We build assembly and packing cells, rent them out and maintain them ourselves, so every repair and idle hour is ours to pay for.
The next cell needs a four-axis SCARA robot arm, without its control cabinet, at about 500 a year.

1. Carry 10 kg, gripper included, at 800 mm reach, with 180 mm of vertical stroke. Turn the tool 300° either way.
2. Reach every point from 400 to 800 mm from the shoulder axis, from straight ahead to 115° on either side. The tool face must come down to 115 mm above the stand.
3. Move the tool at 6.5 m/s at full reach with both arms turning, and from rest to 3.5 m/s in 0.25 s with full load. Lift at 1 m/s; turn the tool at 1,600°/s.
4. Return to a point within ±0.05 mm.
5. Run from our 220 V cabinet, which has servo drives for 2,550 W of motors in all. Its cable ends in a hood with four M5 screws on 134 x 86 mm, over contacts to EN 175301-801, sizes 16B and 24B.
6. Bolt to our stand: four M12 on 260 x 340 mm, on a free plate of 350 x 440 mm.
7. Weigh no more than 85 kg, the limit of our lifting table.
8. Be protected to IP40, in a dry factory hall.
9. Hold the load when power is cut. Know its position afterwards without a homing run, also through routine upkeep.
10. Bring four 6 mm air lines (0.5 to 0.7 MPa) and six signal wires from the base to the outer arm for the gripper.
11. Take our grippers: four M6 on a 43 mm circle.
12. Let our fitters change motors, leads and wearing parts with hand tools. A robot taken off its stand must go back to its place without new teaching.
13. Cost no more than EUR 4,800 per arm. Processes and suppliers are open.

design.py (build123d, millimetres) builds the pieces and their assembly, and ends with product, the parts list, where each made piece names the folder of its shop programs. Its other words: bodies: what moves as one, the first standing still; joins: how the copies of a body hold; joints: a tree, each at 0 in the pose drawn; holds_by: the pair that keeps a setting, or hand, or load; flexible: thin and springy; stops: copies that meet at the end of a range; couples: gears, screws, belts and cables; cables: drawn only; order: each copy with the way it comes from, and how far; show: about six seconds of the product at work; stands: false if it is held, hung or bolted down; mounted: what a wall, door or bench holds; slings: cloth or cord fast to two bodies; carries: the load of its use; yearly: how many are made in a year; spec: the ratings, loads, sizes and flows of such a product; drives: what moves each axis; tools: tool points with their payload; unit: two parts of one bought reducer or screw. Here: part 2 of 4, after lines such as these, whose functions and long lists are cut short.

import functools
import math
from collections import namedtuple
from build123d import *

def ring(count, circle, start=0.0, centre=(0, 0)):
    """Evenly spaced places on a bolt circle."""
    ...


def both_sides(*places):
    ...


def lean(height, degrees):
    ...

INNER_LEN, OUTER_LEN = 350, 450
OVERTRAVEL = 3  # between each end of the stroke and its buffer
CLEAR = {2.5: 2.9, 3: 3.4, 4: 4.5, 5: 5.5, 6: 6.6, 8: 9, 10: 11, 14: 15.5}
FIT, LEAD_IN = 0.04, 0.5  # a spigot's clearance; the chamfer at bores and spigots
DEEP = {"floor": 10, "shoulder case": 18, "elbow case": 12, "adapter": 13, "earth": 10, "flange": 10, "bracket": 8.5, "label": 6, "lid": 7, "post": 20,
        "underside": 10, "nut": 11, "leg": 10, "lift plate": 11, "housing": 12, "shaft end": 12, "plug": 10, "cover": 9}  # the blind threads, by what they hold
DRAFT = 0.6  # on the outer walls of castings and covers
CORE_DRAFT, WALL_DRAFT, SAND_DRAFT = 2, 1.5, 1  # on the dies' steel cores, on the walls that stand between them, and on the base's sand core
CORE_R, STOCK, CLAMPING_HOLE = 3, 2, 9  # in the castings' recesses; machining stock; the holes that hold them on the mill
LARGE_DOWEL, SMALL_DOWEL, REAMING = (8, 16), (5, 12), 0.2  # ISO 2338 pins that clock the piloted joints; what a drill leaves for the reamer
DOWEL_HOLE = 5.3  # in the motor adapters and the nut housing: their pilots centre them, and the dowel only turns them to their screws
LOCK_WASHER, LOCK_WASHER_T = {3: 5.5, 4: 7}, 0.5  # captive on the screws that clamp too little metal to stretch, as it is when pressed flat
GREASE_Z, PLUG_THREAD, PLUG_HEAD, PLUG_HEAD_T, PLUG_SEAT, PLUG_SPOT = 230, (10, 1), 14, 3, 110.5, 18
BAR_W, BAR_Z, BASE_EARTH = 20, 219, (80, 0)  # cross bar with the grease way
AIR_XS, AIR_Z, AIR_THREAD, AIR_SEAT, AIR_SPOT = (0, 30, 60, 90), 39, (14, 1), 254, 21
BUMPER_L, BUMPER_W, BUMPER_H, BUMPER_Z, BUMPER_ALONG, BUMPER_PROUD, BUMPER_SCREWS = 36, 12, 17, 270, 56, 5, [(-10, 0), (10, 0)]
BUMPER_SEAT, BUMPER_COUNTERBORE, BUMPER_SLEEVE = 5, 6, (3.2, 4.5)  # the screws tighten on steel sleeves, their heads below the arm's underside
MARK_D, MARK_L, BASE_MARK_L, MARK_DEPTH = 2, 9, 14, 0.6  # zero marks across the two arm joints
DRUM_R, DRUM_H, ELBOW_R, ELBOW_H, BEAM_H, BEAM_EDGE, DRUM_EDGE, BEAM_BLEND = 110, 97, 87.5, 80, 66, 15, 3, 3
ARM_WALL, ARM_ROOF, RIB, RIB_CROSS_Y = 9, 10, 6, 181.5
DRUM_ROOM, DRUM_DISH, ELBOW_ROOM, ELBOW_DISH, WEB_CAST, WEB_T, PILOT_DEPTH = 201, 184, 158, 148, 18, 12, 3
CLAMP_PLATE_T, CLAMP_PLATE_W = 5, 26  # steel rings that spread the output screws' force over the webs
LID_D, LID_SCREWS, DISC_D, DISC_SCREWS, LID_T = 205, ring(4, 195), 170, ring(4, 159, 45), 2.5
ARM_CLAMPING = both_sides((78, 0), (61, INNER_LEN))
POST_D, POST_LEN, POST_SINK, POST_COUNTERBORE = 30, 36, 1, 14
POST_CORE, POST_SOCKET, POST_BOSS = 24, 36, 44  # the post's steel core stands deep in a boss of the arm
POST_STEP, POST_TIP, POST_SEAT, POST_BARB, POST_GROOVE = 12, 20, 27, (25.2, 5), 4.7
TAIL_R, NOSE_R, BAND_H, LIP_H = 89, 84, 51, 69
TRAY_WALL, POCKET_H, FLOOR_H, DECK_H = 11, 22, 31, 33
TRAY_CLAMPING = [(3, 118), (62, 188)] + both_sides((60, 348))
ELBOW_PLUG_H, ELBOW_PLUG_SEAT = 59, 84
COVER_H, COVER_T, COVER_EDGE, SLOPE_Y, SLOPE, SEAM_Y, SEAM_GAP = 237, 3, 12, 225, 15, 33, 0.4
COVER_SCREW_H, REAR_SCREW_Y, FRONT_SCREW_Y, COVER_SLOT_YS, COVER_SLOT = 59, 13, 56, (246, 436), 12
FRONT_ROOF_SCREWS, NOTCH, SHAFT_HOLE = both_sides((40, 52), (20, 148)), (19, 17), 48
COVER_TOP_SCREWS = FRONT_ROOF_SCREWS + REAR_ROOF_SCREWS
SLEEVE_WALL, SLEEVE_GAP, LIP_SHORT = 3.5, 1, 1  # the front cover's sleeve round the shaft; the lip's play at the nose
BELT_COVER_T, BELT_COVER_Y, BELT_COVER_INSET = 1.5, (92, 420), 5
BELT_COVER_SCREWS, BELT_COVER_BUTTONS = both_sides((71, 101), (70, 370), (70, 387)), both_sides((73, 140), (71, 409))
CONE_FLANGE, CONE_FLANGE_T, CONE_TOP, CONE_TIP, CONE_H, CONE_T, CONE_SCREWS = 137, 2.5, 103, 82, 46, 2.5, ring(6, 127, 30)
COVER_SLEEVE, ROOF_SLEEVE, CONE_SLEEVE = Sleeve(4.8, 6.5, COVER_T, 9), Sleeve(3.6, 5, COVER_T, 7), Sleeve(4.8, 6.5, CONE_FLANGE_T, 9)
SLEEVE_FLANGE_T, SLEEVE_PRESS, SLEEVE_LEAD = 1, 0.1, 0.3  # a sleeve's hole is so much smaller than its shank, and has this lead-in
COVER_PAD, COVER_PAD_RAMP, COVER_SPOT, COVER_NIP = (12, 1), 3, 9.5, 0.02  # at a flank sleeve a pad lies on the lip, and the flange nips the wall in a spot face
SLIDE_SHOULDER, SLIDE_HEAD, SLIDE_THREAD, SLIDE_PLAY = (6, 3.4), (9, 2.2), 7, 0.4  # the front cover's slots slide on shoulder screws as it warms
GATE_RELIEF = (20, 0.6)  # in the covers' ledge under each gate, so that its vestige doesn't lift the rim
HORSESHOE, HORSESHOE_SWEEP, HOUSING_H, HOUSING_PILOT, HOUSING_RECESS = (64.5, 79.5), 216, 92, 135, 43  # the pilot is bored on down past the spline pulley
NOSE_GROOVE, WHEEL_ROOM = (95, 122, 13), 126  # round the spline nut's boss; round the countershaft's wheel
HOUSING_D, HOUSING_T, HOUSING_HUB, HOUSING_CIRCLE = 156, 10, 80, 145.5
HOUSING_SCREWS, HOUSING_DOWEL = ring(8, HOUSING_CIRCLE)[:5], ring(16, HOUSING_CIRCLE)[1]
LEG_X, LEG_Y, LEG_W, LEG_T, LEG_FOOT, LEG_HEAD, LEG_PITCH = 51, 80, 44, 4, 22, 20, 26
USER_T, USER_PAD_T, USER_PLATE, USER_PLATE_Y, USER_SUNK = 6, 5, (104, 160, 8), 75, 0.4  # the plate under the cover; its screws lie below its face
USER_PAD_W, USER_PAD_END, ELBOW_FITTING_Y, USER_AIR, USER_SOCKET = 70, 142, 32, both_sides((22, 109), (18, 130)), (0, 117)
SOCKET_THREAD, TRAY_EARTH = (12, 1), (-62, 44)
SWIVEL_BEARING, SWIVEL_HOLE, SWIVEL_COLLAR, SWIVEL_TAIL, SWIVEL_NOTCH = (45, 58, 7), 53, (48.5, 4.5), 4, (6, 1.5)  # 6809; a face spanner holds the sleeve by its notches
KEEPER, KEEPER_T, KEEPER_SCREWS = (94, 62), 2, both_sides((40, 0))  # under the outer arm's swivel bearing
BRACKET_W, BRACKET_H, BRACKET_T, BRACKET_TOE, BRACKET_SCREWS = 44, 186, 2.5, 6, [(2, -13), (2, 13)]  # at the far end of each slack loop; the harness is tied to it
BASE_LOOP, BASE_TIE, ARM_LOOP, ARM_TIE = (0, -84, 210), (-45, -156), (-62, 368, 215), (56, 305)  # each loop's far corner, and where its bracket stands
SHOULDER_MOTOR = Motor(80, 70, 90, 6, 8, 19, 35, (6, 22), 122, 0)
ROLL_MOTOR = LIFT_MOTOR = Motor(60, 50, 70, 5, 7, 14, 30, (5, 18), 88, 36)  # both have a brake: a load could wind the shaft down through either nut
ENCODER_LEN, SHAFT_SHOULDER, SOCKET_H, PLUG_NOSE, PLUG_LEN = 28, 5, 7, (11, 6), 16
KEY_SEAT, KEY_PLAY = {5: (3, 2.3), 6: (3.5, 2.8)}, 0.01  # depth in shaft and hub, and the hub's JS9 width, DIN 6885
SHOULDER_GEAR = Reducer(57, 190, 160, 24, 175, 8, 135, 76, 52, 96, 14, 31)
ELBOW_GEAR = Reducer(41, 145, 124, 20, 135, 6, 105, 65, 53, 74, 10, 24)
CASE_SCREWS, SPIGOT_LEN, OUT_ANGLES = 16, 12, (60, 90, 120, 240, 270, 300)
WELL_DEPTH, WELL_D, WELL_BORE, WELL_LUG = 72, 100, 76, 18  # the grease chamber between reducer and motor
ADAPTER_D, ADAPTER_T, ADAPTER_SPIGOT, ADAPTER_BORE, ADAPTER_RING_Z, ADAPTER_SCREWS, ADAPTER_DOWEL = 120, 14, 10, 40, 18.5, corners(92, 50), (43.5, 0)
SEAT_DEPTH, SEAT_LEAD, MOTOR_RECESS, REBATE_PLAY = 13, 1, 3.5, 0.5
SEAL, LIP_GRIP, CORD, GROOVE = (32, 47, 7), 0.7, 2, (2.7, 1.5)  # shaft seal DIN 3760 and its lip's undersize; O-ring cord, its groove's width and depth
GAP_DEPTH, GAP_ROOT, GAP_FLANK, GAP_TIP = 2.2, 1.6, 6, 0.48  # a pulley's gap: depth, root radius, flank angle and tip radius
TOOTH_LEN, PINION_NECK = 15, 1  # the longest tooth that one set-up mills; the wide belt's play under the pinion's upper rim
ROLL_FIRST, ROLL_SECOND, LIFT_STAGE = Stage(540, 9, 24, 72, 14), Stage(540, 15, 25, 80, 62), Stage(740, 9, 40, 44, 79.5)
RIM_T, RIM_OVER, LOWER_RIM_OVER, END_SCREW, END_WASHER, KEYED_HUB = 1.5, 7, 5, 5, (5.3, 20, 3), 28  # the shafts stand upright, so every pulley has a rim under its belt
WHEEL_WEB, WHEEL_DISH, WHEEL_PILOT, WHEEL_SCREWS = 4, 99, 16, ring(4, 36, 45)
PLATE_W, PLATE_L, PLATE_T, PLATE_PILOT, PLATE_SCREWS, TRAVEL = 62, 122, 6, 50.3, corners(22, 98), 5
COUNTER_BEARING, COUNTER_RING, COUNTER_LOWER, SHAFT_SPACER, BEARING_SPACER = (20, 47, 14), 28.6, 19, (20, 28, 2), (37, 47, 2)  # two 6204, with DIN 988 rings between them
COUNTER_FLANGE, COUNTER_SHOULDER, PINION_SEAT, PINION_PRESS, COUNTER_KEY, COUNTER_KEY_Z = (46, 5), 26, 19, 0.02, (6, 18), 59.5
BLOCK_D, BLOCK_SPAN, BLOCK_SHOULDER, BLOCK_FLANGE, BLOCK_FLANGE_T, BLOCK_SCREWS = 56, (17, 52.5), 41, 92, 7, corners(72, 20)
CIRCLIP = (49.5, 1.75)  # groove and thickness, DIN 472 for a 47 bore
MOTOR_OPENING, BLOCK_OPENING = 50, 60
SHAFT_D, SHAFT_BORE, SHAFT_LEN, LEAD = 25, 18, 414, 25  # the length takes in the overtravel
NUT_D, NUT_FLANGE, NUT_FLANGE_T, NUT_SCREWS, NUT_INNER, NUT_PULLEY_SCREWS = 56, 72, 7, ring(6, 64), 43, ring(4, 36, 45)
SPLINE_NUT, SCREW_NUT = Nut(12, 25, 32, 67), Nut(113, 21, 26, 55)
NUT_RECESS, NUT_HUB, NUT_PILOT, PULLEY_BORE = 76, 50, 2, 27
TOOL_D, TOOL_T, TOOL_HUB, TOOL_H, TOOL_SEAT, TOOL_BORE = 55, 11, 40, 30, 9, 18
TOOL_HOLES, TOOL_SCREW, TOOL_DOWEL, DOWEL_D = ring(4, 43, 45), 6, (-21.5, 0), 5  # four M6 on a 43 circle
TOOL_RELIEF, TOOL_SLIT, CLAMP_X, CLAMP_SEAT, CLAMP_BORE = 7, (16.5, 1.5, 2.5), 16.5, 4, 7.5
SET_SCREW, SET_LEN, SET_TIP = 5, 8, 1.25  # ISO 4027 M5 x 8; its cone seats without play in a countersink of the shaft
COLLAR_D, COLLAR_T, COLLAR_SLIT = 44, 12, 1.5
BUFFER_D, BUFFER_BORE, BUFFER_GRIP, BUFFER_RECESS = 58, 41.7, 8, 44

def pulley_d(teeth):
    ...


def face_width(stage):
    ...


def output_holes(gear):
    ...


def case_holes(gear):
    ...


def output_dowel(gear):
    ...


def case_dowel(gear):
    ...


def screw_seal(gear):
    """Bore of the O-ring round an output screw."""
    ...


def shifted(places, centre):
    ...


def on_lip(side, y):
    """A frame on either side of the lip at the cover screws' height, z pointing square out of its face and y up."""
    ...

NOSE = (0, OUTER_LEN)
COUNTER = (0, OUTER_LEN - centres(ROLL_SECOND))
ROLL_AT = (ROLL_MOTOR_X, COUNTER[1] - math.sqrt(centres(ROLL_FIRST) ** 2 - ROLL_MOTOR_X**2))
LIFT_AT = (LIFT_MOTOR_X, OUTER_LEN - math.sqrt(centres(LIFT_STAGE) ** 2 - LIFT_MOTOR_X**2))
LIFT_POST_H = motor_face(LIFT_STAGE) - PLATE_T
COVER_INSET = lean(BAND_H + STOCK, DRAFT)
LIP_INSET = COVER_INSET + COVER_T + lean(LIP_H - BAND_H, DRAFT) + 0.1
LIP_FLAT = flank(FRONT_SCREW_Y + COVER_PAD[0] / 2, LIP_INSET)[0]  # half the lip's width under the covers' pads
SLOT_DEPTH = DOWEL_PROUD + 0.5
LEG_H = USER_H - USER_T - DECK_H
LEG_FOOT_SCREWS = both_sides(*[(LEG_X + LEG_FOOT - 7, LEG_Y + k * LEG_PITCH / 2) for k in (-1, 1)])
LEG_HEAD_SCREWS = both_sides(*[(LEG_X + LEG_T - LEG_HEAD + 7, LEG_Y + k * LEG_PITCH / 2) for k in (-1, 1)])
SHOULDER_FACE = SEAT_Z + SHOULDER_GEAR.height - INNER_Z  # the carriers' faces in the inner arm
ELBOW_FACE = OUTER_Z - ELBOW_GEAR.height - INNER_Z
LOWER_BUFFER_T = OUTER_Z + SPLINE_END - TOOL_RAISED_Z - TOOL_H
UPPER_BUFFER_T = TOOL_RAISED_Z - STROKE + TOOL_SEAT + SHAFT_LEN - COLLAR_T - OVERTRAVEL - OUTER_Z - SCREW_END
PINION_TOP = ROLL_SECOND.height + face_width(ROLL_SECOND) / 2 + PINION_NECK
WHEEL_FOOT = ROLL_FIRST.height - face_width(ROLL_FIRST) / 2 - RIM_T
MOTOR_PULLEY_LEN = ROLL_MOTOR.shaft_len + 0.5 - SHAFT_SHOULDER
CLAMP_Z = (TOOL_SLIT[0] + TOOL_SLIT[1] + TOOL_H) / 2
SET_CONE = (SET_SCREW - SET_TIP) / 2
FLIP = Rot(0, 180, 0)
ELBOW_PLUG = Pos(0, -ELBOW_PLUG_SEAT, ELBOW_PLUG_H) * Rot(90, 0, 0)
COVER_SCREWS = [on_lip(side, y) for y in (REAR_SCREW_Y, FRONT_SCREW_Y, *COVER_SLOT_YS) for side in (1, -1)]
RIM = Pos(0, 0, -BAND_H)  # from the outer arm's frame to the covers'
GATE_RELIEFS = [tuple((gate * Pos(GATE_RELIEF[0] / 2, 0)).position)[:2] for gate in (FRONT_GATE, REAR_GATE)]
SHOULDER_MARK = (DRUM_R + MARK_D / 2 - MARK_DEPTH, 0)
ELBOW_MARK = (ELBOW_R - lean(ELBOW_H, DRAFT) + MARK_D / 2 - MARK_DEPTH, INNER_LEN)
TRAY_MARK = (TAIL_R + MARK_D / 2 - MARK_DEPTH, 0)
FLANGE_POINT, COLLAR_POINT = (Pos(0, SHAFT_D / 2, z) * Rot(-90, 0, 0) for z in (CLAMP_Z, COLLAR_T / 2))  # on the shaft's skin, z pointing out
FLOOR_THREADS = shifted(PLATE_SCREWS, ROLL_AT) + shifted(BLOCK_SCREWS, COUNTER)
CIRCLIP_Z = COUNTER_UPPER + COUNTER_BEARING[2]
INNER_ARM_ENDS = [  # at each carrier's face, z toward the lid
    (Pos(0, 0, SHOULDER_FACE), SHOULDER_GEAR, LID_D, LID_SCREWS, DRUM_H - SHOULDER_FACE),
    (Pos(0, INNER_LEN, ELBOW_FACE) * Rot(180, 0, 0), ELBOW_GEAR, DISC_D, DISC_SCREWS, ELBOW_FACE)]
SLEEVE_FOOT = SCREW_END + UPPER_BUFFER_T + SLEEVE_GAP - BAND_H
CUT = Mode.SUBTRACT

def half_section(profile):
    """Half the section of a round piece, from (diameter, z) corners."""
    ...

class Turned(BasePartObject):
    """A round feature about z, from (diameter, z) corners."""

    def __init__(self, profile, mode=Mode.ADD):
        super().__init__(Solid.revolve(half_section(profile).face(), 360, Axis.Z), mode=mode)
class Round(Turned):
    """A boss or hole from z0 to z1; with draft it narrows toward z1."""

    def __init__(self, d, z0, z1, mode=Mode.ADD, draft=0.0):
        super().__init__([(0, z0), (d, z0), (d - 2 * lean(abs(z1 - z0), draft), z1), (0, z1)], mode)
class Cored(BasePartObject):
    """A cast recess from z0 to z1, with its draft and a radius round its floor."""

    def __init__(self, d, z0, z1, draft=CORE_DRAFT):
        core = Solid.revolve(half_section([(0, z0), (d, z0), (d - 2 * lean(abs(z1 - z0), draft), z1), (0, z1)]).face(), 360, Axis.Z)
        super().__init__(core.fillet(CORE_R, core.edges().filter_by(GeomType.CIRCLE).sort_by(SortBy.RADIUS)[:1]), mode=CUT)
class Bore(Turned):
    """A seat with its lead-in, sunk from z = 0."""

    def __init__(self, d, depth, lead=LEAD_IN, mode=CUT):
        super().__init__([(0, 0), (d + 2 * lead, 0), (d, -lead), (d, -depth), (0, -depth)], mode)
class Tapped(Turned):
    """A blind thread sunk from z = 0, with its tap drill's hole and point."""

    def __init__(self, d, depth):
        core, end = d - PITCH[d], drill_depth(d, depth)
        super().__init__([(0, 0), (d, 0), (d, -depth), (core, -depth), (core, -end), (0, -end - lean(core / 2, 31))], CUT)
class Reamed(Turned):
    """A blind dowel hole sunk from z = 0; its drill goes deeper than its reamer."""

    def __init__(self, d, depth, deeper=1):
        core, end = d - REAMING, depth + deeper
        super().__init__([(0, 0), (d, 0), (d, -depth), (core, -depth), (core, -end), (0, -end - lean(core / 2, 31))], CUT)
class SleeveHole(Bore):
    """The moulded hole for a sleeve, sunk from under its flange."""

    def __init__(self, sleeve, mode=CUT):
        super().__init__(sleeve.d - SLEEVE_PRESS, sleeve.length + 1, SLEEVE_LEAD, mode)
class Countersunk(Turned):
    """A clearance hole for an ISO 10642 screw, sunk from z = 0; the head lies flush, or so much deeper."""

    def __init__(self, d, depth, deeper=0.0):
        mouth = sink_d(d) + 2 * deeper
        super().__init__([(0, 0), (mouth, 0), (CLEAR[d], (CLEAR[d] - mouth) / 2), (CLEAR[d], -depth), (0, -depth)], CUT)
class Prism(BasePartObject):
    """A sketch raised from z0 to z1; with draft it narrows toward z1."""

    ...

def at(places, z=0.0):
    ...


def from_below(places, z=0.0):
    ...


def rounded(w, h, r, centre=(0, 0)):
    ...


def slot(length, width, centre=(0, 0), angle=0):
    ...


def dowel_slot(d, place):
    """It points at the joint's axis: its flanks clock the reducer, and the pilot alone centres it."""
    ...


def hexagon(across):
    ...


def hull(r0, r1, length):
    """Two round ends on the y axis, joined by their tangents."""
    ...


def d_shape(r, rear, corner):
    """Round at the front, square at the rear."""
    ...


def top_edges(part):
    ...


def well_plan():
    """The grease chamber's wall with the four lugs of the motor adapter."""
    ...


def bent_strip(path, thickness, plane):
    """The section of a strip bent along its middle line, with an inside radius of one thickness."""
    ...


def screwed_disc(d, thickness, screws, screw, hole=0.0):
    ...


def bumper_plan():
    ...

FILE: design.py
def make_shoulder_bumper():
    with BuildPart() as bumper:
        extrude(bumper_plan(), BUMPER_H)
        with at(BUMPER_SCREWS):
            Round(BUMPER_SLEEVE[1], 0, BUMPER_H, CUT)
            Round(BUMPER_COUNTERBORE, BUMPER_SEAT, BUMPER_H, CUT)
    return bumper.part


def motor_holes(motor):
    return ring(4, motor.circle, 45)


def adapter_profile():
    spigot, end = WELL_BORE - FIT, ADAPTER_T + ADAPTER_SPIGOT
    return [*broken(ADAPTER_D, 0, ADAPTER_T, LEAD_IN), (spigot, ADAPTER_T), (spigot, end - 2), (spigot - 1.5, end)]


def make_motor_adapter():
    """Carries an 80 mm motor and closes the grease chamber; the shoulder and the elbow share it."""
    end = ADAPTER_T + ADAPTER_SPIGOT
    with BuildPart() as adapter:
        revolve(half_section([(0, 0), *adapter_profile(), (0, end)]), Axis.Z)
        Turned([(WELL_BORE - 2 * GROOVE[1], ADAPTER_RING_Z + k * GROOVE[0] / 2) for k in (-1, 1)] + [(WELL_BORE, ADAPTER_RING_Z + k * GROOVE[0] / 2) for k in (1, -1)], CUT)
        Round(ADAPTER_BORE, 0, end, CUT)
        with Locations((0, 0, end)):
            Bore(SEAL[1], SEAL[2])
        with Locations(FLIP):
            Bore(SHOULDER_MOTOR.pilot, MOTOR_RECESS)
        with at(motor_holes(SHOULDER_MOTOR)):
            Round(SHOULDER_MOTOR.screw, 0, ADAPTER_T, CUT)
        with at(ADAPTER_SCREWS):
            Round(CLEAR[6], 0, ADAPTER_T, CUT)
        with Locations(ADAPTER_DOWEL):
            Round(DOWEL_HOLE, 0, ADAPTER_T, CUT)
    return adapter.part


# ---------------------------------------------------------------- inner arm


def beam_plan(inset):
    """The beam between the drum's and the elbow's tangent points."""
    sin = (DRUM_R - ELBOW_R) / INNER_LEN
    cos = math.sqrt(1 - sin**2)
    half = [((DRUM_R - inset) / cos, 0), ((ELBOW_R - inset) / cos, INNER_LEN)]
    with BuildSketch() as sketch:
        with BuildLine():
            Polyline(half + [(-x, y) for x, y in reversed(half)], close=True)
        make_face()
    return sketch.sketch


def rib_pockets():
    """The pockets under the beam: a spine, a cross rib and a diamond of four, round the boss of the elbow's stop."""
    side, rear, front = DRUM_R - ARM_WALL - 10, DRUM_R - 1, INNER_LEN - ELBOW_R + 1
    with BuildSketch() as sketch:
        add(beam_plan(ARM_WALL))
        Circle(DRUM_R, mode=CUT)
        with Locations((0, INNER_LEN)):
            Circle(ELBOW_R, mode=CUT)
        with Locations((0, RIB_CROSS_Y)):
            Rectangle(RIB, INNER_LEN, mode=CUT)
            Rectangle(2 * DRUM_R, RIB, mode=CUT)
            Circle(POST_BOSS / 2, mode=CUT)
        for x in (-side, side):
            for y in (rear, front):
                with Locations((x / 2, (y + RIB_CROSS_Y) / 2)):
                    Rectangle(math.hypot(x, RIB_CROSS_Y - y), RIB, rotation=math.degrees(math.atan2(RIB_CROSS_Y - y, x)), mode=CUT)
        fillet(sketch.vertices(), 4)
    return sketch.sketch


@functools.cache
def inner_arm_casting():
    with BuildPart() as beam:
        Prism(beam_plan(0.15), 0, BEAM_H, draft=DRAFT)
        fillet(top_edges(beam).sort_by(SortBy.LENGTH)[-2:], BEAM_EDGE)
    with BuildPart() as pockets:
        Prism(rib_pockets(), 0, BEAM_H - ARM_ROOF, draft=CORE_DRAFT)
        fillet(pockets.edges().group_by(Axis.Z)[-1], 1.5)
    with BuildPart() as casting:
        for r, height, y in ((DRUM_R, DRUM_H, 0), (ELBOW_R, ELBOW_H, INNER_LEN)):
            with Locations((0, y, 0)):
                Round(2 * r, 0, height, draft=DRAFT)
            fillet(casting.edges(Select.LAST).sort_by(Axis.Z)[-1], DRUM_EDGE)
        add(beam)
        fillet(casting.edges().filter_by(GeomType.CIRCLE).filter_by_position(Axis.Z, BEAM_H, BEAM_H), BEAM_BLEND)
        add(pockets, mode=CUT)
        with Locations((0, RIB_CROSS_Y, 0)):
            Cored(POST_CORE - 2 * STOCK, BEAM_H, BEAM_H - POST_SOCKET + STOCK)
        Cored(DRUM_ROOM, 0, SHOULDER_FACE - PILOT_DEPTH)
        Cored(DRUM_DISH, DRUM_H, SHOULDER_FACE + WEB_CAST)
        with Locations((0, INNER_LEN, 0)):
            Cored(ELBOW_ROOM, ELBOW_H, ELBOW_FACE + PILOT_DEPTH)
            Cored(ELBOW_DISH, 0, ELBOW_FACE - WEB_CAST)
    return casting.part


def plate_recess(gear):
    return gear.out_circle + CLAMP_PLATE_W + 2


def make_inner_arm():
    with BuildPart() as arm:
        add(inner_arm_casting())
        # Each carrier has a pilot, a dowel's slot and six O-ring seats on one side of its web, and a clamp plate's recess and a lid's rebate on the other; the middle hole vents or drains the grease
        for place, gear, lid, screws, height in INNER_ARM_ENDS:
            with Locations(place):
                with Locations(Pos(0, 0, -PILOT_DEPTH) * FLIP):
                    Bore(gear.carrier, PILOT_DEPTH)
                Round(plate_recess(gear), WEB_T, WEB_CAST, CUT)
                Round(lid + REBATE_PLAY, height - LID_T, height, CUT)
                Round(PLUG_THREAD[0], 0, WEB_T, CUT)
                with at(output_holes(gear)):
                    Round(CLEAR[gear.out_screw], 0, WEB_T, CUT)
                    Round(screw_seal(gear) + 2 * CORD, 0, GROOVE[1], CUT)
                Prism(dowel_slot(LARGE_DOWEL[0], output_dowel(gear)), 0, SLOT_DEPTH, CUT)
                with at(screws, height - LID_T):
                    Tapped(3, DEEP["lid"])
        with Locations((0, RIB_CROSS_Y, BEAM_H - POST_SINK)):
            Round(POST_D + REBATE_PLAY, 0, POST_SINK, CUT)
            Bore(POST_CORE, POST_SOCKET)
            with Locations((0, 0, -POST_SOCKET)):
                Tapped(8, DEEP["post"])
        with at(ARM_CLAMPING):
            Round(CLAMPING_HOLE, 0, DRUM_H, CUT)
        with at([SHOULDER_MARK]):
            Round(MARK_D, 0, MARK_L, CUT)
        with at([ELBOW_MARK], ELBOW_H):
            Round(MARK_D, -MARK_L, 0, CUT)
    return arm.part


def clamp_plate(gear):
    with BuildPart() as plate:
        with BuildSketch():
            Circle((gear.out_circle + CLAMP_PLATE_W) / 2)
            Circle((gear.out_circle - CLAMP_PLATE_W) / 2, mode=CUT)
            with Locations(*output_holes(gear)):
                Circle(CLEAR[gear.out_screw] / 2, mode=CUT)
        extrude(amount=CLAMP_PLATE_T)
    return plate.part


def make_shoulder_clamp_plate():
    return clamp_plate(SHOULDER_GEAR)


def make_elbow_clamp_plate():
    return clamp_plate(ELBOW_GEAR)


def make_shoulder_lid():
    return screwed_disc(LID_D, LID_T, LID_SCREWS, 3)


def make_elbow_disc():
    return screwed_disc(DISC_D, LID_T, DISC_SCREWS, 3)


def core_profile():
    d, tip, (barb, barb_len) = POST_CORE - FIT, POST_TIP - FIT, POST_BARB
    return [*broken(d, -POST_SOCKET, 0, LEAD_IN)[:2], (d, POST_STEP - barb_len), (barb, POST_STEP - barb_len), *broken(barb, 0, POST_STEP, 1)[2:],
            (tip, POST_STEP), *broken(tip, 0, POST_SEAT, LEAD_IN)[2:]]


def make_bumper_core():
    """The steel post inside the elbow's bumper: its socket takes the blow, the screw only holds it down, and a barb holds the cap."""
    with BuildPart() as core:
        revolve(half_section([(CLEAR[8], -POST_SOCKET), *core_profile(), (CLEAR[8], POST_SEAT)]), Axis.Z)
    return core.part


def cap_profile():
    return [(POST_D, 0), *broken(POST_D, 0, POST_LEN, 1)[2:]]


def make_elbow_bumper():
    with BuildPart() as bumper:
        revolve(half_section([(POST_COUNTERBORE, 0), *cap_profile(), (POST_COUNTERBORE, POST_LEN)]), Axis.Z)
        with Locations(FLIP):
            Bore(POST_CORE, POST_STEP)
        Round(POST_TIP, 0, POST_SEAT, CUT)
        Round(POST_BARB[0], POST_STEP - POST_BARB[1], POST_STEP - POST_BARB[1] + POST_GROOVE, CUT)
    return bumper.part


# ---------------------------------------------------------------- outer arm


def tray_plan(inset=0.0):
    return hull(TAIL_R - inset, NOSE_R - inset, OUTER_LEN)


def lip_plan():
    """The lip inside the covers, flat where the grease plug seats; its flanks are parallel at the rear, where the rear cover slides on and the four flank sleeves seat."""
    with BuildSketch() as sketch:
        add(hull(TAIL_R - LIP_INSET, NOSE_R - LIP_INSET, OUTER_LEN - LIP_SHORT))
        with Locations((0, -ELBOW_PLUG_SEAT)):
            Rectangle(2 * LIP_FLAT, 2 * OUTER_LEN, align=(Align.CENTER, Align.MIN), mode=Mode.INTERSECT)
    return sketch.sketch


def belt_pocket():
    """The room under the floor for the roll drive's first belt, between the bosses of its cover's screws."""
    rear, front = BELT_COVER_SCREWS[0][1] + 8, BELT_COVER_SCREWS[1][1] - 7
    with BuildSketch() as sketch:
        add(tray_plan(TRAY_WALL))
        with Locations((0, (rear + front) / 2)):
            Rectangle(2 * TAIL_R, front - rear, mode=Mode.INTERSECT)
        with Locations(COUNTER):
            Circle(WHEEL_ROOM / 2)
        with at(both_sides(BELT_COVER_BUTTONS[0])):
            Circle(7, mode=CUT)
        fillet([v for v in sketch.vertices() if abs(v.X) > 1], 4)
    return sketch.sketch


def horseshoe_plan():
    """The wall round the nose that carries the screw nut's housing."""
    with BuildSketch() as sketch:
        with Locations(NOSE):
            SlotArc(Edge.make_circle(sum(HORSESHOE) / 2, start_angle=90 - HORSESHOE_SWEEP / 2, end_angle=90 + HORSESHOE_SWEEP / 2), HORSESHOE[1] - HORSESHOE[0])
    return sketch.sketch


def tray_pads():
    """The raised pads under the roll motor's plate, the bearing block and the two legs."""
    legs = [rounded(LEG_FOOT, LEG_W + 2, 4, (side * (LEG_X + LEG_FOOT / 2 - 1), LEG_Y)) for side in (1, -1)]
    return [rounded(PLATE_W - 4, PLATE_L, 6, ROLL_AT), rounded(BLOCK_FLANGE, BLOCK_FLANGE - 16, 20, COUNTER), *legs]


def floor_openings():
    return [slot(d + TRAVEL, d, place, 90) for place, d in ((ROLL_AT, MOTOR_OPENING), (COUNTER, BLOCK_OPENING))]


def lift_posts():
    return [slot(40, 20, (LIFT_AT[0], LIFT_AT[1] + y)) for _, y in PLATE_SCREWS[::2]]

@functools.cache
def outer_arm_casting():
    with BuildPart() as room:
        Prism(tray_plan(TRAY_WALL - 0.5), LIP_H, FLOOR_H, draft=CORE_DRAFT)
        fillet(room.faces().sort_by(Axis.Z)[0].edges(), 2)
    with BuildPart() as pocket:
        Prism(belt_pocket(), -STOCK, POCKET_H, draft=CORE_DRAFT)
        fillet(top_edges(pocket), 2)
    with BuildPart() as casting:
        Prism(tray_plan(), -STOCK, LIP_H, draft=DRAFT)
        add([room.part, pocket.part], mode=CUT)
        # Elbow: grease chamber, and the bridge with its grease way
        Prism(well_plan(), FLOOR_H, WELL_DEPTH + STOCK, draft=WALL_DRAFT)
        Prism(rounded(BAR_W, 44, 3, (0, -61)), FLOOR_H, LIP_H - 1, draft=CORE_DRAFT)
        Cored(ELBOW_GEAR.pilot - 2 * STOCK, -STOCK, SPIGOT_LEN + 4)
        Round(WELL_BORE - 2 * STOCK, SPIGOT_LEN, WELL_DEPTH + STOCK, CUT, WALL_DRAFT)
        # Pads and posts of the belt drives
        for pad in tray_pads():
            Prism(pad, FLOOR_H, DECK_H + STOCK, draft=3)
        for post in lift_posts():
            Prism(post, FLOOR_H, LIFT_POST_H + STOCK, draft=WALL_DRAFT)
        # Nose
        Prism(horseshoe_plan(), FLOOR_H, HOUSING_H + STOCK, draft=WALL_DRAFT)
        with Locations(NOSE):
            boss, wall, floor = NOSE_GROOVE
            Turned([(boss - 1, FLOOR_H), (boss + 1, floor), (wall - 1, floor), (wall + 1, FLOOR_H)], CUT)
            Round(NUT_RECESS - 2 * STOCK, -STOCK, SPLINE_NUT.seat - STOCK, CUT, CORE_DRAFT)
            Round(NUT_D - 2 * STOCK, 0, FLOOR_H, CUT, CORE_DRAFT)
    return casting.part


def make_outer_arm():
    with BuildPart() as rebate:
        Prism(tray_plan(-1), BAND_H, LIP_H)
        Prism(lip_plan(), BAND_H, LIP_H, CUT)
    with BuildPart() as arm:
        add(outer_arm_casting())
        # Underside
        Prism(tray_plan(-1), -STOCK, 0, CUT)
        with Locations(FLIP):
            Bore(ELBOW_GEAR.pilot, SEAT_DEPTH, SEAT_LEAD)
        with from_below(case_holes(ELBOW_GEAR)):
            Tapped(ELBOW_GEAR.screw, DEEP["elbow case"])
        Prism(dowel_slot(SMALL_DOWEL[0], case_dowel(ELBOW_GEAR)), 0, SLOT_DEPTH, CUT)
        with from_below(BELT_COVER_SCREWS + BELT_COVER_BUTTONS + shifted(CONE_SCREWS, NOSE)):
            Tapped(4, DEEP["underside"])
        with from_below([NOSE]):
            Bore(NUT_RECESS, SPLINE_NUT.seat)
        with from_below([NOSE], SPLINE_NUT.seat):
            Bore(NUT_D, FLOOR_H)
            with Locations(*NUT_SCREWS):
                Tapped(4, DEEP["nut"])
        with at([TRAY_MARK]):
            Round(MARK_D, 0, MARK_L, CUT)
        # Elbow motor's seat
        Round(ADAPTER_D + 6, WELL_DEPTH, WELL_DEPTH + STOCK, CUT)
        with Locations((0, 0, WELL_DEPTH)):
            Bore(WELL_BORE, WELL_DEPTH, SEAT_LEAD)
            with Locations(*ADAPTER_SCREWS):
                Tapped(6, DEEP["adapter"])
            with Locations(ADAPTER_DOWEL):
                Reamed(SMALL_DOWEL[0], SMALL_DOWEL[1] / 2)
        # Pads, posts and the holes for the first belt's pulleys
        for pad in tray_pads():
            Prism(pad, DECK_H, DECK_H + STOCK, CUT)
        for post in lift_posts():
            Prism(post, LIFT_POST_H, LIFT_POST_H + STOCK, CUT)
        for opening in floor_openings():
            Prism(opening, POCKET_H, DECK_H, CUT)
        with at(TRAY_CLAMPING):
            Round(CLAMPING_HOLE, POCKET_H, DECK_H, CUT)
        with at(FLOOR_THREADS):
            Round(5, POCKET_H, DECK_H, CUT)
        with at(LEG_FOOT_SCREWS, DECK_H):
            Tapped(5, DEEP["leg"])
        with at([TRAY_EARTH], FLOOR_H):
            Tapped(5, DEEP["earth"])
        with at(shifted(BRACKET_SCREWS, ARM_TIE)):
            Round(4, POCKET_H, FLOOR_H, CUT)
        with at(shifted(PLATE_SCREWS, LIFT_AT), LIFT_POST_H):
            Tapped(5, DEEP["lift plate"])
        # Seat of the screw nut's housing
        Prism(horseshoe_plan(), HOUSING_H, HOUSING_H + STOCK, CUT)
        with at([NOSE], HOUSING_H):
            Bore(HOUSING_PILOT, HOUSING_RECESS)
            with Locations(*HOUSING_SCREWS):
                Tapped(5, DEEP["housing"])
            with Locations(HOUSING_DOWEL):
                Reamed(SMALL_DOWEL[0], SMALL_DOWEL[1] / 2)
        # The lip inside the covers, the reliefs under their gates, their screws, and the grease plug
        add(rebate, mode=CUT)
        with at(GATE_RELIEFS, BAND_H):
            Round(GATE_RELIEF[0], -GATE_RELIEF[1], 0, CUT)
        with Locations(*COVER_SCREWS):
            Tapped(4, DEEP["cover"])
        with Locations(ELBOW_PLUG):
            Round(PLUG_THREAD[0], -DEEP["plug"], 0, CUT)
            Round(PLUG_THREAD[0] - PLUG_THREAD[1], -ELBOW_PLUG_SEAT, 0, CUT)
    return arm.part


def make_belt_cover():
    with BuildPart() as cover:
        with BuildSketch() as outline:
            add(tray_plan(BELT_COVER_INSET))
            with Locations((0, sum(BELT_COVER_Y) / 2)):
                Rectangle(2 * TAIL_R, BELT_COVER_Y[1] - BELT_COVER_Y[0], mode=Mode.INTERSECT)
            with Locations(NOSE):
                Circle(CONE_FLANGE / 2 + 0.3, mode=CUT)  # with all the screws' play still under 1, as the wheel's room begins here
            fillet([v for v in outline.vertices() if abs(v.X) > 1], 3)
            with Locations(*BELT_COVER_SCREWS, *BELT_COVER_BUTTONS):
                Circle(CLEAR[4] / 2, mode=CUT)
        extrude(amount=BELT_COVER_T)
    return cover.part


def cone_body(wall=0.0):
    """The nose cone's outside, or with its wall the room inside."""
    slope = (CONE_TOP - CONE_TIP) / (CONE_H - CONE_FLANGE_T)
    with BuildPart() as cone:
        revolve(half_section([(0, 0), (CONE_TOP + slope * CONE_FLANGE_T - 2 * wall, 0), (CONE_TIP + slope * wall - 2 * wall, CONE_H - wall), (0, CONE_H - wall)]), Axis.Z)
        fillet(top_edges(cone), 4 - wall)
    return cone.part


def make_nose_cone():
    with BuildPart() as cone:
        Round(CONE_FLANGE, 0, CONE_FLANGE_T, draft=2)
        add(cone_body())
        fillet(cone.edges().filter_by(GeomType.CIRCLE).filter_by_position(Axis.Z, CONE_FLANGE_T, CONE_FLANGE_T).sort_by(SortBy.RADIUS)[0], 1)
        add(cone_body(CONE_T), mode=CUT)
        Round(BUFFER_D + 1, 0, CONE_H, CUT)  # keeps a 1 mm wire out, even with the cone at the end of its screws' play
        with at(CONE_SCREWS, CONE_FLANGE_T):
            SleeveHole(CONE_SLEEVE)
    return cone.part


@functools.cache
def hood(wall=0.0):
    """Both covers as one body standing on its rim, or with its wall the room inside."""
    slope = Plane((0, SLOPE_Y, COVER_H), z_dir=(0, math.sin(math.radians(SLOPE)), math.cos(math.radians(SLOPE))))
    with BuildPart() as body:
        Prism(tray_plan(COVER_INSET + wall), 0, COVER_H - wall, draft=DRAFT)
        split(bisect_by=slope.offset(-wall), keep=Keep.BOTTOM)
        fillet(top_edges(body).sort_by(Axis.Y)[-1], 20 - wall)
        roof = [face for face in body.faces() if face.normal_at().Z > 0.5]
        fillet([edge for face in roof for edge in face.edges() if sum(edge in other.edges() for other in roof) == 1], COVER_EDGE - wall)
    return body.part


def seam(offset):
    """The plane between the two covers, facing the nose; it leans by the draft."""
    return Plane((0, SEAM_Y - lean(COVER_H / 2, DRAFT) + offset, 0), z_dir=(0, 1, -lean(1, DRAFT)))


def user_pad(grown=0.0):
    r = USER_PAD_W / 2 + grown
    with BuildSketch() as sketch:
        with Locations(Pos(0, ELBOW_FITTING_Y) * Rot(0, 0, 180)):
            add(d_shape(r, USER_PAD_END - ELBOW_FITTING_Y + grown, 4 + grown))
    return sketch.sketch


def cover_slots(side, depth):
    """The spot-faced holes and the slots in one flank, as pins that stand along x."""
    with BuildPart() as pins:
        with Locations(*[RIM * on_lip(side, y) * Pos(0, 0, COVER_SLEEVE.length + COVER_NIP) for y in (REAR_SCREW_Y, FRONT_SCREW_Y)]):
            SleeveHole(COVER_SLEEVE, Mode.ADD)
            Round(COVER_SPOT, 0, depth)
        with BuildSketch(Plane.YZ.offset(side * (NOSE_R - 8))):
            with Locations(*[(y, COVER_SCREW_H - BAND_H) for y in COVER_SLOT_YS]):
                SlotOverall(COVER_SLOT, SLIDE_SHOULDER[0] + SLIDE_PLAY)
        extrude(amount=side * depth)
    return pins.part


def cover_pad():
    """Fills the gap between wall and lip behind a flank sleeve: a ramp at the rim, a flat on the lip, and above it a rib that leans with the wall up to the roof."""
    width, depth = COVER_PAD
    foot, lip, top = (z - COVER_SCREW_H for z in (BAND_H, LIP_H, BAND_H + COVER_H - COVER_EDGE / 2))
    inward = lean(top - lip, DRAFT)
    with BuildPart() as pad:
        with BuildSketch(Plane.YZ):
            Polygon((foot, depth), (foot + COVER_PAD_RAMP, 0), (lip, 0), (top, -inward), (top, depth - inward), (lip, depth), align=None)
        extrude(amount=width, both=True)
        with BuildSketch():
            Polygon((-width / 2, foot), (width / 2, foot), (width / 2 + inward, top), (-width / 2 - inward, top), align=None)
        extrude(amount=COVER_T, both=True, mode=Mode.INTERSECT)
    return pad.part


def cover_room():
    """The room inside both covers, between their pads and round the shaft's sleeve."""
    return hood(COVER_T) - shaft_sleeve(SLEEVE_WALL) - [RIM * place * cover_pad() for place in COVER_SCREWS[:4]]


def roof_openings():
    """What passes through the covers' roof: the user plate's pad and six sleeves."""
    with BuildPart() as openings:
        Prism(user_pad(0.5), COVER_H - COVER_T - 1, COVER_H + 1)
        with at(COVER_TOP_SCREWS, COVER_H):
            SleeveHole(ROOF_SLEEVE, Mode.ADD)
    return openings.part


def shaft_sleeve(wall=0.0):
    """The way of the top collar from the roof down to the upper buffer, or with its wall the sleeve that keeps fingers and chips from the belts."""
    roof = COVER_H - lean(OUTER_LEN - SLOPE_Y, SLOPE)
    taper = 2 * lean(roof - SLEEVE_FOOT, DRAFT)
    with BuildPart() as sleeve:
        with Locations(NOSE):
            if wall:
                Round(SHAFT_HOLE + 2 * wall - taper, SLEEVE_FOOT, COVER_H, draft=-DRAFT)
            else:
                Round(SHAFT_HOLE + taper, SLEEVE_FOOT - 1, COVER_H, draft=DRAFT)
    return sleeve.part


def plug_notch():
    with BuildPart() as notch:
        Prism(rounded(NOTCH[0], 20, 1, (0, -TAIL_R)), 0, NOTCH[1], draft=2)
    return notch.part


def cover(keep):
    with BuildPart() as shell:
        add(hood())
        add(cover_room(), mode=CUT)
        add([roof_openings(), shaft_sleeve(), plug_notch(), cover_slots(1, 20), cover_slots(-1, 20)], mode=CUT)
        split(bisect_by=seam(SEAM_GAP / 2 if keep == Keep.TOP else -SEAM_GAP / 2), keep=keep)
    return shell.part


def make_front_cover():
    return cover(Keep.TOP)


def make_rear_cover():
    return cover(Keep.BOTTOM)


def make_conduit_leg():
    """One of the two Z-shaped legs that carry the user plate and the conduit."""
    mid = LEG_T / 2
    with BuildPart() as leg:
        extrude(bent_strip([(LEG_FOOT, mid), (mid, mid), (mid, LEG_H - mid), (LEG_T - LEG_HEAD, LEG_H - mid)], LEG_T, Plane.XZ), LEG_W / 2, both=True)
        with at(shifted(LEG_FOOT_SCREWS[:2], (-LEG_X, -LEG_Y))):
            Round(CLEAR[5], 0, LEG_T, CUT)
        with at(shifted(LEG_HEAD_SCREWS[:2], (-LEG_X, -LEG_Y)), LEG_H):
            Round(4, -LEG_T, 0, CUT)
    return leg.part


def make_user_plate():
    with BuildPart() as plate:
        extrude(rounded(*USER_PLATE, (0, USER_PLATE_Y)), -USER_T)
        extrude(user_pad(), USER_PAD_T)
        with from_below([(0, ELBOW_FITTING_Y)], -USER_T):
            Round(SWIVEL_HOLE, -USER_T - USER_PAD_T, 0, CUT)
            Bore(*SWIVEL_BEARING[1:])
            with Locations(*KEEPER_SCREWS):
                Round(4, -USER_T, 0, CUT)
        with at(USER_AIR):
            Round(AIR_THREAD[0], -USER_T, USER_PAD_T, CUT)
        with Locations(USER_SOCKET):
            Round(SOCKET_THREAD[0], -USER_T, USER_PAD_T, CUT)
        with at(LEG_HEAD_SCREWS):
            Countersunk(4, USER_T, USER_SUNK)
        with at(COVER_TOP_SCREWS):
            Round(3, -USER_T, 0, CUT)
    return plate.part


# ---------------------------------------------------------------- lift and roll drives


def make_motor_plate():
    """Carries a 60 mm motor; its slots set the belt's tension. The lift and the roll share it."""
    with BuildPart() as plate:
        with BuildSketch():
            RectangleRounded(PLATE_W, PLATE_L, 4)
            Circle(PLATE_PILOT / 2, mode=CUT)
            with Locations(*PLATE_SCREWS):
                SlotCenterToCenter(TRAVEL, PLATE_T, rotation=90, mode=CUT)
            with Locations(*motor_holes(ROLL_MOTOR)):
                Circle(ROLL_MOTOR.screw / 2, mode=CUT)
        extrude(amount=PLATE_T)
    return plate.part


def gap_side(teeth):
    """Half an HTD 5M gap on the +x axis: where its tip radius leaves the outside diameter, the flank's two ends, and the root."""
    r, tilt = pulley_d(teeth) / 2, math.radians(GAP_FLANK)
    root, along, across = Vector(r - GAP_DEPTH + GAP_ROOT, 0), Vector(math.cos(tilt), math.sin(tilt)), Vector(-math.sin(tilt), math.cos(tilt))
    beside = root + across * (GAP_ROOT + GAP_TIP)
    length = math.sqrt((r - GAP_TIP) ** 2 - beside.dot(across) ** 2) - beside.dot(along)
    tip = beside + along * length
    return tip.normalized() * r, tip - across * GAP_TIP, root + across * GAP_ROOT, Vector(r - GAP_DEPTH, 0)


def toothed(teeth):
    """The section of an HTD 5M pulley."""
    land, top, foot, root = gap_side(teeth)
    land_2, top_2, foot_2 = (Vector(p.X, -p.Y) for p in (land, top, foot))
    with BuildLine() as pitch:
        RadiusArc(land_2, top_2, -GAP_TIP)
        Line(top_2, foot_2)
        ThreePointArc(foot_2, root, foot)
        Line(foot, top)
        RadiusArc(top, land, -GAP_TIP)
        RadiusArc(land, land_2.rotate(Axis.Z, 360 / teeth), -land.length)
    with BuildSketch() as sketch:
        make_face([edge.rotate(Axis.Z, 360 * k / teeth) for k in range(teeth) for edge in pitch.edges()])
    return sketch.sketch


def keyed_bore(d, key):
    """A hub's bore with its keyway along +x, DIN 6885."""
    with BuildSketch() as sketch:
        Circle(d / 2)
        Rectangle(d / 2 + KEY_SEAT[key][1], key + KEY_PLAY, align=(Align.MIN, Align.CENTER))
    return sketch.sketch


def broken(d, z0, z1, edge=0.3):
    """The corners of a turned diameter with both edges broken."""
    return [(d - 2 * edge, z0), (d, z0 + edge), (d, z1 - edge), (d - 2 * edge, z1)]


def keyed_profile(stage, length, neck):
    """Outside of a stage's small pulley from its free end: neck, teeth, rim and hub."""
    d, w = pulley_d(stage.small), neck + face_width(stage)
    return [(KEYED_HUB, 0), (KEYED_HUB, neck)] * bool(neck) + [(d, neck), (d, w), (d + RIM_OVER, w), (d + RIM_OVER, w + RIM_T), (KEYED_HUB, w + RIM_T), *broken(KEYED_HUB, w, length)[2:]]


def keyed_pulley(stage, length, bore, key, neck=0):
    w = neck + face_width(stage)
    with BuildPart() as pulley:
        Turned([(0, 0), (KEYED_HUB, 0), *broken(KEYED_HUB, 0, length)[2:], (0, length)])
        Prism(toothed(stage.small), neck, w)
        Round(pulley_d(stage.small) + RIM_OVER, w, w + RIM_T)
        Prism(keyed_bore(bore, key[0]), 0, length, CUT)
        with Locations((0, 0, length)):
            Bore(bore, 1, 0.3)
    return pulley.part


def make_roll_motor_pulley():
    return keyed_pulley(ROLL_FIRST, MOTOR_PULLEY_LEN, ROLL_MOTOR.shaft, ROLL_MOTOR.key)


def make_lift_motor_pulley():
    return keyed_pulley(LIFT_STAGE, MOTOR_PULLEY_LEN, LIFT_MOTOR.shaft, LIFT_MOTOR.key)


def make_counter_pinion():
    return keyed_pulley(ROLL_SECOND, PINION_TOP - CIRCLIP_Z, PINION_SEAT, COUNTER_KEY, PINION_NECK)


def lower_rim(stage):
    """Diameter of the rim under a stage's large pulley."""
    return pulley_d(stage.large) + LOWER_RIM_OVER


def make_counter_wheel():
    """Dished round the bearing block, and screwed from below to the countershaft's flange."""
    top = RIM_T + face_width(ROLL_FIRST)
    with BuildPart() as wheel:
        Round(lower_rim(ROLL_FIRST), 0, RIM_T)
        Prism(toothed(ROLL_FIRST.large), RIM_T, top)
        Round(WHEEL_DISH, WHEEL_WEB, top, CUT)
        Round(WHEEL_PILOT, 0, WHEEL_WEB, CUT)
        with at(WHEEL_SCREWS):
            Round(CLEAR[4], 0, WHEEL_WEB, CUT)
    return wheel.part


def rim(teeth):
    """The washer that holds a pulley on its shaft and guides its belt."""
    with BuildPart() as washer:
        with BuildSketch():
            Circle((pulley_d(teeth) + RIM_OVER) / 2)
            Circle(CLEAR[END_SCREW] / 2, mode=CUT)
        extrude(amount=RIM_T)
    return washer.part


def make_small_rim():
    return rim(ROLL_SECOND.small)


def make_large_rim():
    return rim(LIFT_STAGE.small)


def nut_pulley_sizes(stage, nut):
    """From the nut's face: where the teeth begin and end, the web's face, and the dish's diameter."""
    face = nut.seat + nut.face if nut is SPLINE_NUT else nut.seat - nut.face
    start = abs(stage.height - face) - face_width(stage) / 2
    return start, start + face_width(stage), start + face_width(stage) // 2, round(pulley_d(stage.large) - 18)


def nut_pulley(stage, nut):
    """The spline nut's pulley stands on its nut and has its rim beside the hub; the screw nut's hangs, and has it at the far end."""
    start, end, web, dish = nut_pulley_sizes(stage, nut)
    rim_z = start - RIM_T if nut is SPLINE_NUT else end
    with BuildPart() as pulley:
        Round(NUT_HUB, -NUT_PILOT, start)
        Prism(toothed(stage.large), start, end)
        Round(lower_rim(stage), rim_z, rim_z + RIM_T)
        Round(dish, web, end + RIM_T, CUT)
        Round(PULLEY_BORE, 0, web, CUT)
        with from_below([(0, 0)], -NUT_PILOT):
            Bore(NUT_INNER, NUT_PILOT)
        with at(NUT_PULLEY_SCREWS):
            Round(CLEAR[5], -NUT_PILOT, web, CUT)
    return pulley.part


def make_spline_pulley():
    return nut_pulley(ROLL_SECOND, SPLINE_NUT)


def make_screw_pulley():
    return nut_pulley(LIFT_STAGE, SCREW_NUT)


def key_slot(key):
    """A parallel key's outline, standing along z on the +x side of a shaft."""
    with BuildSketch(Plane.YZ) as sketch:
        SlotOverall(key[1], key[0], rotation=90)
    return sketch.sketch


class KeySeat(BasePartObject):
    """The seat of a parallel key in a shaft."""

    def __init__(self, d, key, z):
        seat = Solid.extrude(key_slot(key).face(), (key[0], 0, 0))
        super().__init__(seat.moved(Pos(d / 2 - KEY_SEAT[key[0]][0], 0, z)), mode=CUT)


def countershaft_profile(grinding=0.0):
    """From below: the wheel's spigot and flange, the shoulder and seat of both bearings, and the pinion's seat."""
    spigot, seat, end = WHEEL_PILOT - FIT, COUNTER_BEARING[0] + 0.01 + grinding, PINION_SEAT + PINION_PRESS + grinding
    face, step = WHEEL_FOOT + WHEEL_WEB, CIRCLIP_Z - 0.2
    back = face + COUNTER_FLANGE[1]
    return [*broken(spigot, WHEEL_FOOT + 0.5, face, LEAD_IN)[:2], (spigot, face), *broken(COUNTER_FLANGE[0], face, back), (COUNTER_SHOULDER, back), (COUNTER_SHOULDER, COUNTER_LOWER),
            (seat, COUNTER_LOWER), (seat, step - 1), (end, step), *broken(end, step, PINION_TOP - 0.5, LEAD_IN)[2:]]


def make_countershaft():
    outside = countershaft_profile()
    bottom, top = outside[0][1], outside[-1][1]
    with BuildPart() as shaft:
        revolve(half_section([(0, bottom), *outside, (0, top)]), Axis.Z)
        KeySeat(PINION_SEAT, COUNTER_KEY, COUNTER_KEY_Z)
        with Locations((0, 0, top)):
            Tapped(END_SCREW, DEEP["shaft end"])
        with at(WHEEL_SCREWS, WHEEL_FOOT + WHEEL_WEB):
            Round(4, 0, COUNTER_FLANGE[1], CUT)
    return shaft.part


def block_profile():
    return [*broken(BLOCK_D, *BLOCK_SPAN, LEAD_IN)[:2], (BLOCK_D, DECK_H), *broken(BLOCK_FLANGE, DECK_H, DECK_H + BLOCK_FLANGE_T), (BLOCK_D, DECK_H + BLOCK_FLANGE_T), *broken(BLOCK_D, *BLOCK_SPAN, LEAD_IN)[2:]]


def block_slots():
    return [slot(CLEAR[5] + TRAVEL, CLEAR[5], place, 90) for place in BLOCK_SCREWS]


def make_bearing_block():
    bottom, top = BLOCK_SPAN
    with BuildPart() as block:
        revolve(half_section([(BLOCK_SHOULDER, bottom), *block_profile(), (BLOCK_SHOULDER, top)]), Axis.Z)
        with Locations((0, 0, top)):
            Bore(COUNTER_BEARING[1], top - COUNTER_LOWER)
        Round(CIRCLIP[0], CIRCLIP_Z, CIRCLIP_Z + CIRCLIP[1] + 0.1, CUT)
        for opening in block_slots():
            Prism(opening, DECK_H, DECK_H + BLOCK_FLANGE_T, CUT)
    return block.part


def housing_profile():
    pilot, top = HOUSING_PILOT - FIT, SCREW_NUT.seat - HOUSING_H
    return [(pilot - 1, -3), (pilot, LEAD_IN - 3), (pilot, 0), *broken(HOUSING_D, 0, HOUSING_T, LEAD_IN), (HOUSING_HUB, HOUSING_T), *broken(HOUSING_HUB, 0, top, LEAD_IN)[2:]]


def make_nut_housing():
    outside = housing_profile()
    bottom, top = outside[0][1], outside[-1][1]
    with BuildPart() as housing:
        revolve(half_section([(0, bottom), *outside, (0, top)]), Axis.Z)
        with Locations((0, 0, top)):
            Bore(NUT_D, top - bottom)
            with Locations(*NUT_SCREWS):
                Tapped(4, DEEP["nut"])
        with at(HOUSING_SCREWS):
            Round(CLEAR[5], 0, HOUSING_T, CUT)
        with Locations(HOUSING_DOWEL):
            Round(DOWEL_HOLE, 0, HOUSING_T, CUT)
    return housing.part


def buffer(thickness, recess=0):
    """A polyurethane cap on the end of a nut, which catches the shaft if it overruns its stroke."""
    with BuildPart() as cap:
        revolve(half_section([(PULLEY_BORE, 0), (BUFFER_BORE, 0), (BUFFER_BORE, -BUFFER_GRIP), *broken(BUFFER_D, -BUFFER_GRIP, thickness, 1), (PULLEY_BORE, thickness)]), Axis.Z)
        if recess:
            Round(BUFFER_RECESS, thickness - recess, thickness, CUT)
    return cap.part


def make_lower_buffer():
    return buffer(LOWER_BUFFER_T, OVERTRAVEL)


def make_upper_buffer():
    return buffer(UPPER_BUFFER_T)


# ---------------------------------------------------------------- the shaft's ends


def clamp_screw(z):
    """At the seat of a clamp screw, z toward its head."""
    return Pos(CLAMP_X, -CLAMP_SEAT, z) * Rot(90, 0, 0)


def head_notch():
    """A clamp screw's counterbore runs out to the side, so that it leaves no feather edge."""
    return slot(3 * CLAMP_BORE, CLAMP_BORE, (CLAMP_BORE, 0))


class ClampHole(Turned):
    def __init__(self):
        super().__init__([(0, 20), (CLAMP_BORE, 20), (CLAMP_BORE, 0), (CLEAR[4], 0), (CLEAR[4], -CLAMP_SEAT), (4, -CLAMP_SEAT), (4, -25), (0, -25)], CUT)


def tool_profile():
    return [*broken(TOOL_D, 0, TOOL_T, 1), (TOOL_HUB, TOOL_T), *broken(TOOL_HUB, 0, TOOL_H, LEAD_IN)[2:]]

def make_tool_flange():
    with BuildPart() as flange:
        revolve(half_section([(TOOL_BORE, 0), *tool_profile(), (TOOL_BORE, TOOL_H)]), Axis.Z)
        with Locations((0, 0, TOOL_H)):
            Bore(SHAFT_D, TOOL_H - TOOL_SEAT)
        with at(TOOL_HOLES):
            Round(TOOL_SCREW, 0, TOOL_T, CUT)
            Round(TOOL_RELIEF, TOOL_T, TOOL_H, CUT)
        with Locations(TOOL_DOWEL):
            Round(DOWEL_D, 0, TOOL_T, CUT)
            Round(TOOL_RELIEF, TOOL_T, TOOL_H, CUT)
        with Locations((0, 0, TOOL_SLIT[0])):
            Box(TOOL_D, TOOL_D, TOOL_SLIT[1], align=(Align.MIN, Align.CENTER, Align.MIN), mode=CUT)
            Box(TOOL_D, TOOL_SLIT[2], TOOL_H, align=(Align.MIN, Align.CENTER, Align.MIN), mode=CUT)
        with Locations(clamp_screw(CLAMP_Z)):
            ClampHole()
            Prism(head_notch(), 0, TOOL_HUB / 2, CUT)
        with Locations(FLANGE_POINT):
            Round(SET_SCREW, -1, TOOL_HUB / 2, CUT)
    return flange.part


def make_top_collar():
    with BuildPart() as collar:
        revolve(half_section([(SHAFT_D + 1, 0), *broken(COLLAR_D, 0, COLLAR_T, 1), (SHAFT_D + 1, COLLAR_T), (SHAFT_D, COLLAR_T - LEAD_IN), (SHAFT_D, LEAD_IN)]), Axis.Z)
        Box(COLLAR_D, COLLAR_SLIT, COLLAR_T, align=(Align.MIN, Align.CENTER, Align.MIN), mode=CUT)
        with Locations(clamp_screw(COLLAR_T / 2)):
            ClampHole()
            Prism(head_notch(), 0, COLLAR_D / 2, CUT)
        with Locations(COLLAR_POINT):
            Round(SET_SCREW, -1, COLLAR_D / 2, CUT)
    return collar.part


# ---------------------------------------------------------------- bought parts


def socket_screw(profile, across, depth):
    with BuildPart() as screw:
        revolve(half_section(profile), Axis.Z)
        Prism(hexagon(across), profile[-1][1] - depth, profile[-1][1], CUT)
    return screw.part


def shank(d, length):
    tip = min(0.12 * d, 0.6)
    return [(0, -length), (d - 2 * tip, -length), (d, tip - length)]


def screw_sizes(name):
    standard, size = name.split(" M")
    return standard, *(float(v) for v in size.split("x"))


@functools.cache
def make_screw(name):
    """ISO 4762 cap, ISO 7380 button and ISO 10642 countersunk screws."""
    standard, d, length = screw_sizes(name)
    cap, key = {2.5: (4.5, 2), 3: (5.5, 2.5), 4: (7, 3), 5: (8.5, 4), 6: (10, 5), 8: (13, 6), 10: (16, 8), 14: (21, 12)}[d]
    head, across, depth = {
        "ISO4762": ([(d, 0), (cap, 0), (cap, 0.9 * d), (0.9 * cap, d), (0, d)], key, 0.55 * d),
        "ISO7380": ([(d, 0), (1.9 * d, 0), (1.9 * d, 0.08 * d), (1.72 * d, 0.22 * d), (1.3 * d, 0.42 * d), (0.8 * d, 0.55 * d), (0, 0.55 * d)], 0.62 * d, 0.33 * d),
        "ISO10642": ([(d, -0.62 * d), (2.24 * d, 0), (0, 0)], 0.62 * d, 0.44 * d)}[standard]
    return socket_screw(shank(d, length) + head, across, depth)


@functools.cache
def make_sems_screw(name):
    """A screw whose thread is rolled after its lock washer is put on, so that the washer can't come off; z = 0 under the washer."""
    with BuildPart() as screw:
        with Locations((0, 0, LOCK_WASHER_T)):
            add(make_screw(name))
        Round(LOCK_WASHER[screw_sizes(name)[1]], 0, LOCK_WASHER_T)
    return screw.part


def make_shoulder_screw():
    """z = 0 is the face of its shoulder, which tightens on the lip."""
    (d, length), (head, height) = SLIDE_SHOULDER, SLIDE_HEAD
    return socket_screw(shank(4, SLIDE_THREAD) + [(4, 0), (d, 0), (d, length), (head, length), *broken(head, length, length + height, LEAD_IN)[2:], (0, length + height)], 2.5, 2)


def make_flanged_sleeve(sleeve):
    """z = 0 is the end that bears on the arm. Its knurl isn't drawn"""
    bore, d, length, flange = sleeve
    with BuildPart() as part:
        revolve(half_section([(bore, 0), (d, 0), (d, length), (flange, length), (flange, length + SLEEVE_FLANGE_T), (bore, length + SLEEVE_FLANGE_T)]), Axis.Z)
    return part.part


def make_set_screw():
    """z = 0 is the foot of its cone, on the shaft's skin."""
    return socket_screw([(0, -SET_CONE), (SET_TIP, -SET_CONE), (SET_SCREW, 0), (SET_SCREW, SET_LEN - SET_CONE), (0, SET_LEN - SET_CONE)], SET_SCREW / 2, 3)


def make_dowel(d, length):
    with BuildPart() as pin:
        revolve(half_section([(0, 0), *broken(d, 0, length, d / 10), (0, length)]), Axis.Z)
    return pin.part


def make_washer(bore, outside, thickness):
    return make_ring(bore, outside, 0, thickness)


def make_ring(bore, outside, z0, z1):
    """Washers, standoffs, bearing rings and seals."""
    with BuildPart() as part:
        revolve(half_section([(bore, z0), (outside, z0), (outside, z1), (bore, z1)]), Axis.Z)
    return part.part


def make_o_ring(bore):
    with BuildPart() as o_ring:
        Torus((bore + CORD) / 2, CORD / 2)
    return o_ring.part


def make_lip_seal(journal, bore, width):
    shaft = journal - LIP_GRIP
    with BuildPart() as seal:
        revolve(half_section([(shaft, 0), (bore, 0), (bore, width), (bore - 3, width), (bore - 3, 2), (shaft + 3, 2), (shaft + 3, width - 1), (shaft, width - 1)]), Axis.Z)
    return seal.part


def make_key(key):
    with BuildPart() as part:
        extrude(key_slot(key), key[0])
    return part.part


def make_circlip(bore, outside, thickness):
    with BuildPart() as clip:
        with BuildSketch():
            Circle(outside / 2)
            Circle(bore / 2, mode=CUT)
            Rectangle(outside, 8, align=(Align.MIN, Align.CENTER), mode=CUT)
        extrude(amount=thickness)
    return clip.part


def make_grease_plug():
    return socket_screw(shank(PLUG_THREAD[0], 8) + [(PLUG_THREAD[0], 0), (PLUG_HEAD, 0), (PLUG_HEAD, PLUG_HEAD_T), (0, PLUG_HEAD_T)], 5, 5)


def socket_places(motor):
    """The mouths of a motor's power, encoder and brake sockets, z pointing out."""
    x, y = 0.175 * motor.frame, -motor.frame / 2 - SOCKET_H
    spots = [(-x, 14 - motor.body), (x, -motor.body - motor.brake - ENCODER_LEN / 2), (x, -motor.body - motor.brake / 2)]
    return [Pos(x, y, z) * Rot(90, 0, 0) for x, z in spots]


def plug_nose():
    """The keyed outline of a plug's nose."""
    with BuildSketch() as sketch:
        Circle(PLUG_NOSE[0] / 2)
        with Locations((0, PLUG_NOSE[0] / 2)):
            Rectangle(2, 2)
    return sketch.sketch


def socket(place, depth):
    with BuildPart() as boss:
        with Locations(place):
            Round(16, -depth, 0)
            Prism(plug_nose(), -PLUG_NOSE[1], 0, CUT)
    return boss.part


def make_plug():
    with BuildPart() as plug:
        revolve(half_section([(0, 0), (15, 0), (15, PLUG_LEN - 5), (11, PLUG_LEN), (0, PLUG_LEN)]), Axis.Z)
        extrude(plug_nose(), -PLUG_NOSE[1])
    return plug.part


def motor_plan(motor):
    """A motor's body, with its corners relieved for the flange screws."""
    relief = motor.screw - 0.2
    with BuildSketch() as sketch:
        RectangleRounded(motor.frame, motor.frame, 5)
        with Locations(*ring(4, motor.circle + 2 * math.sqrt(2) * (15 - relief), 45)):
            RectangleRounded(30, 30, relief, mode=CUT)
    return sketch.sketch
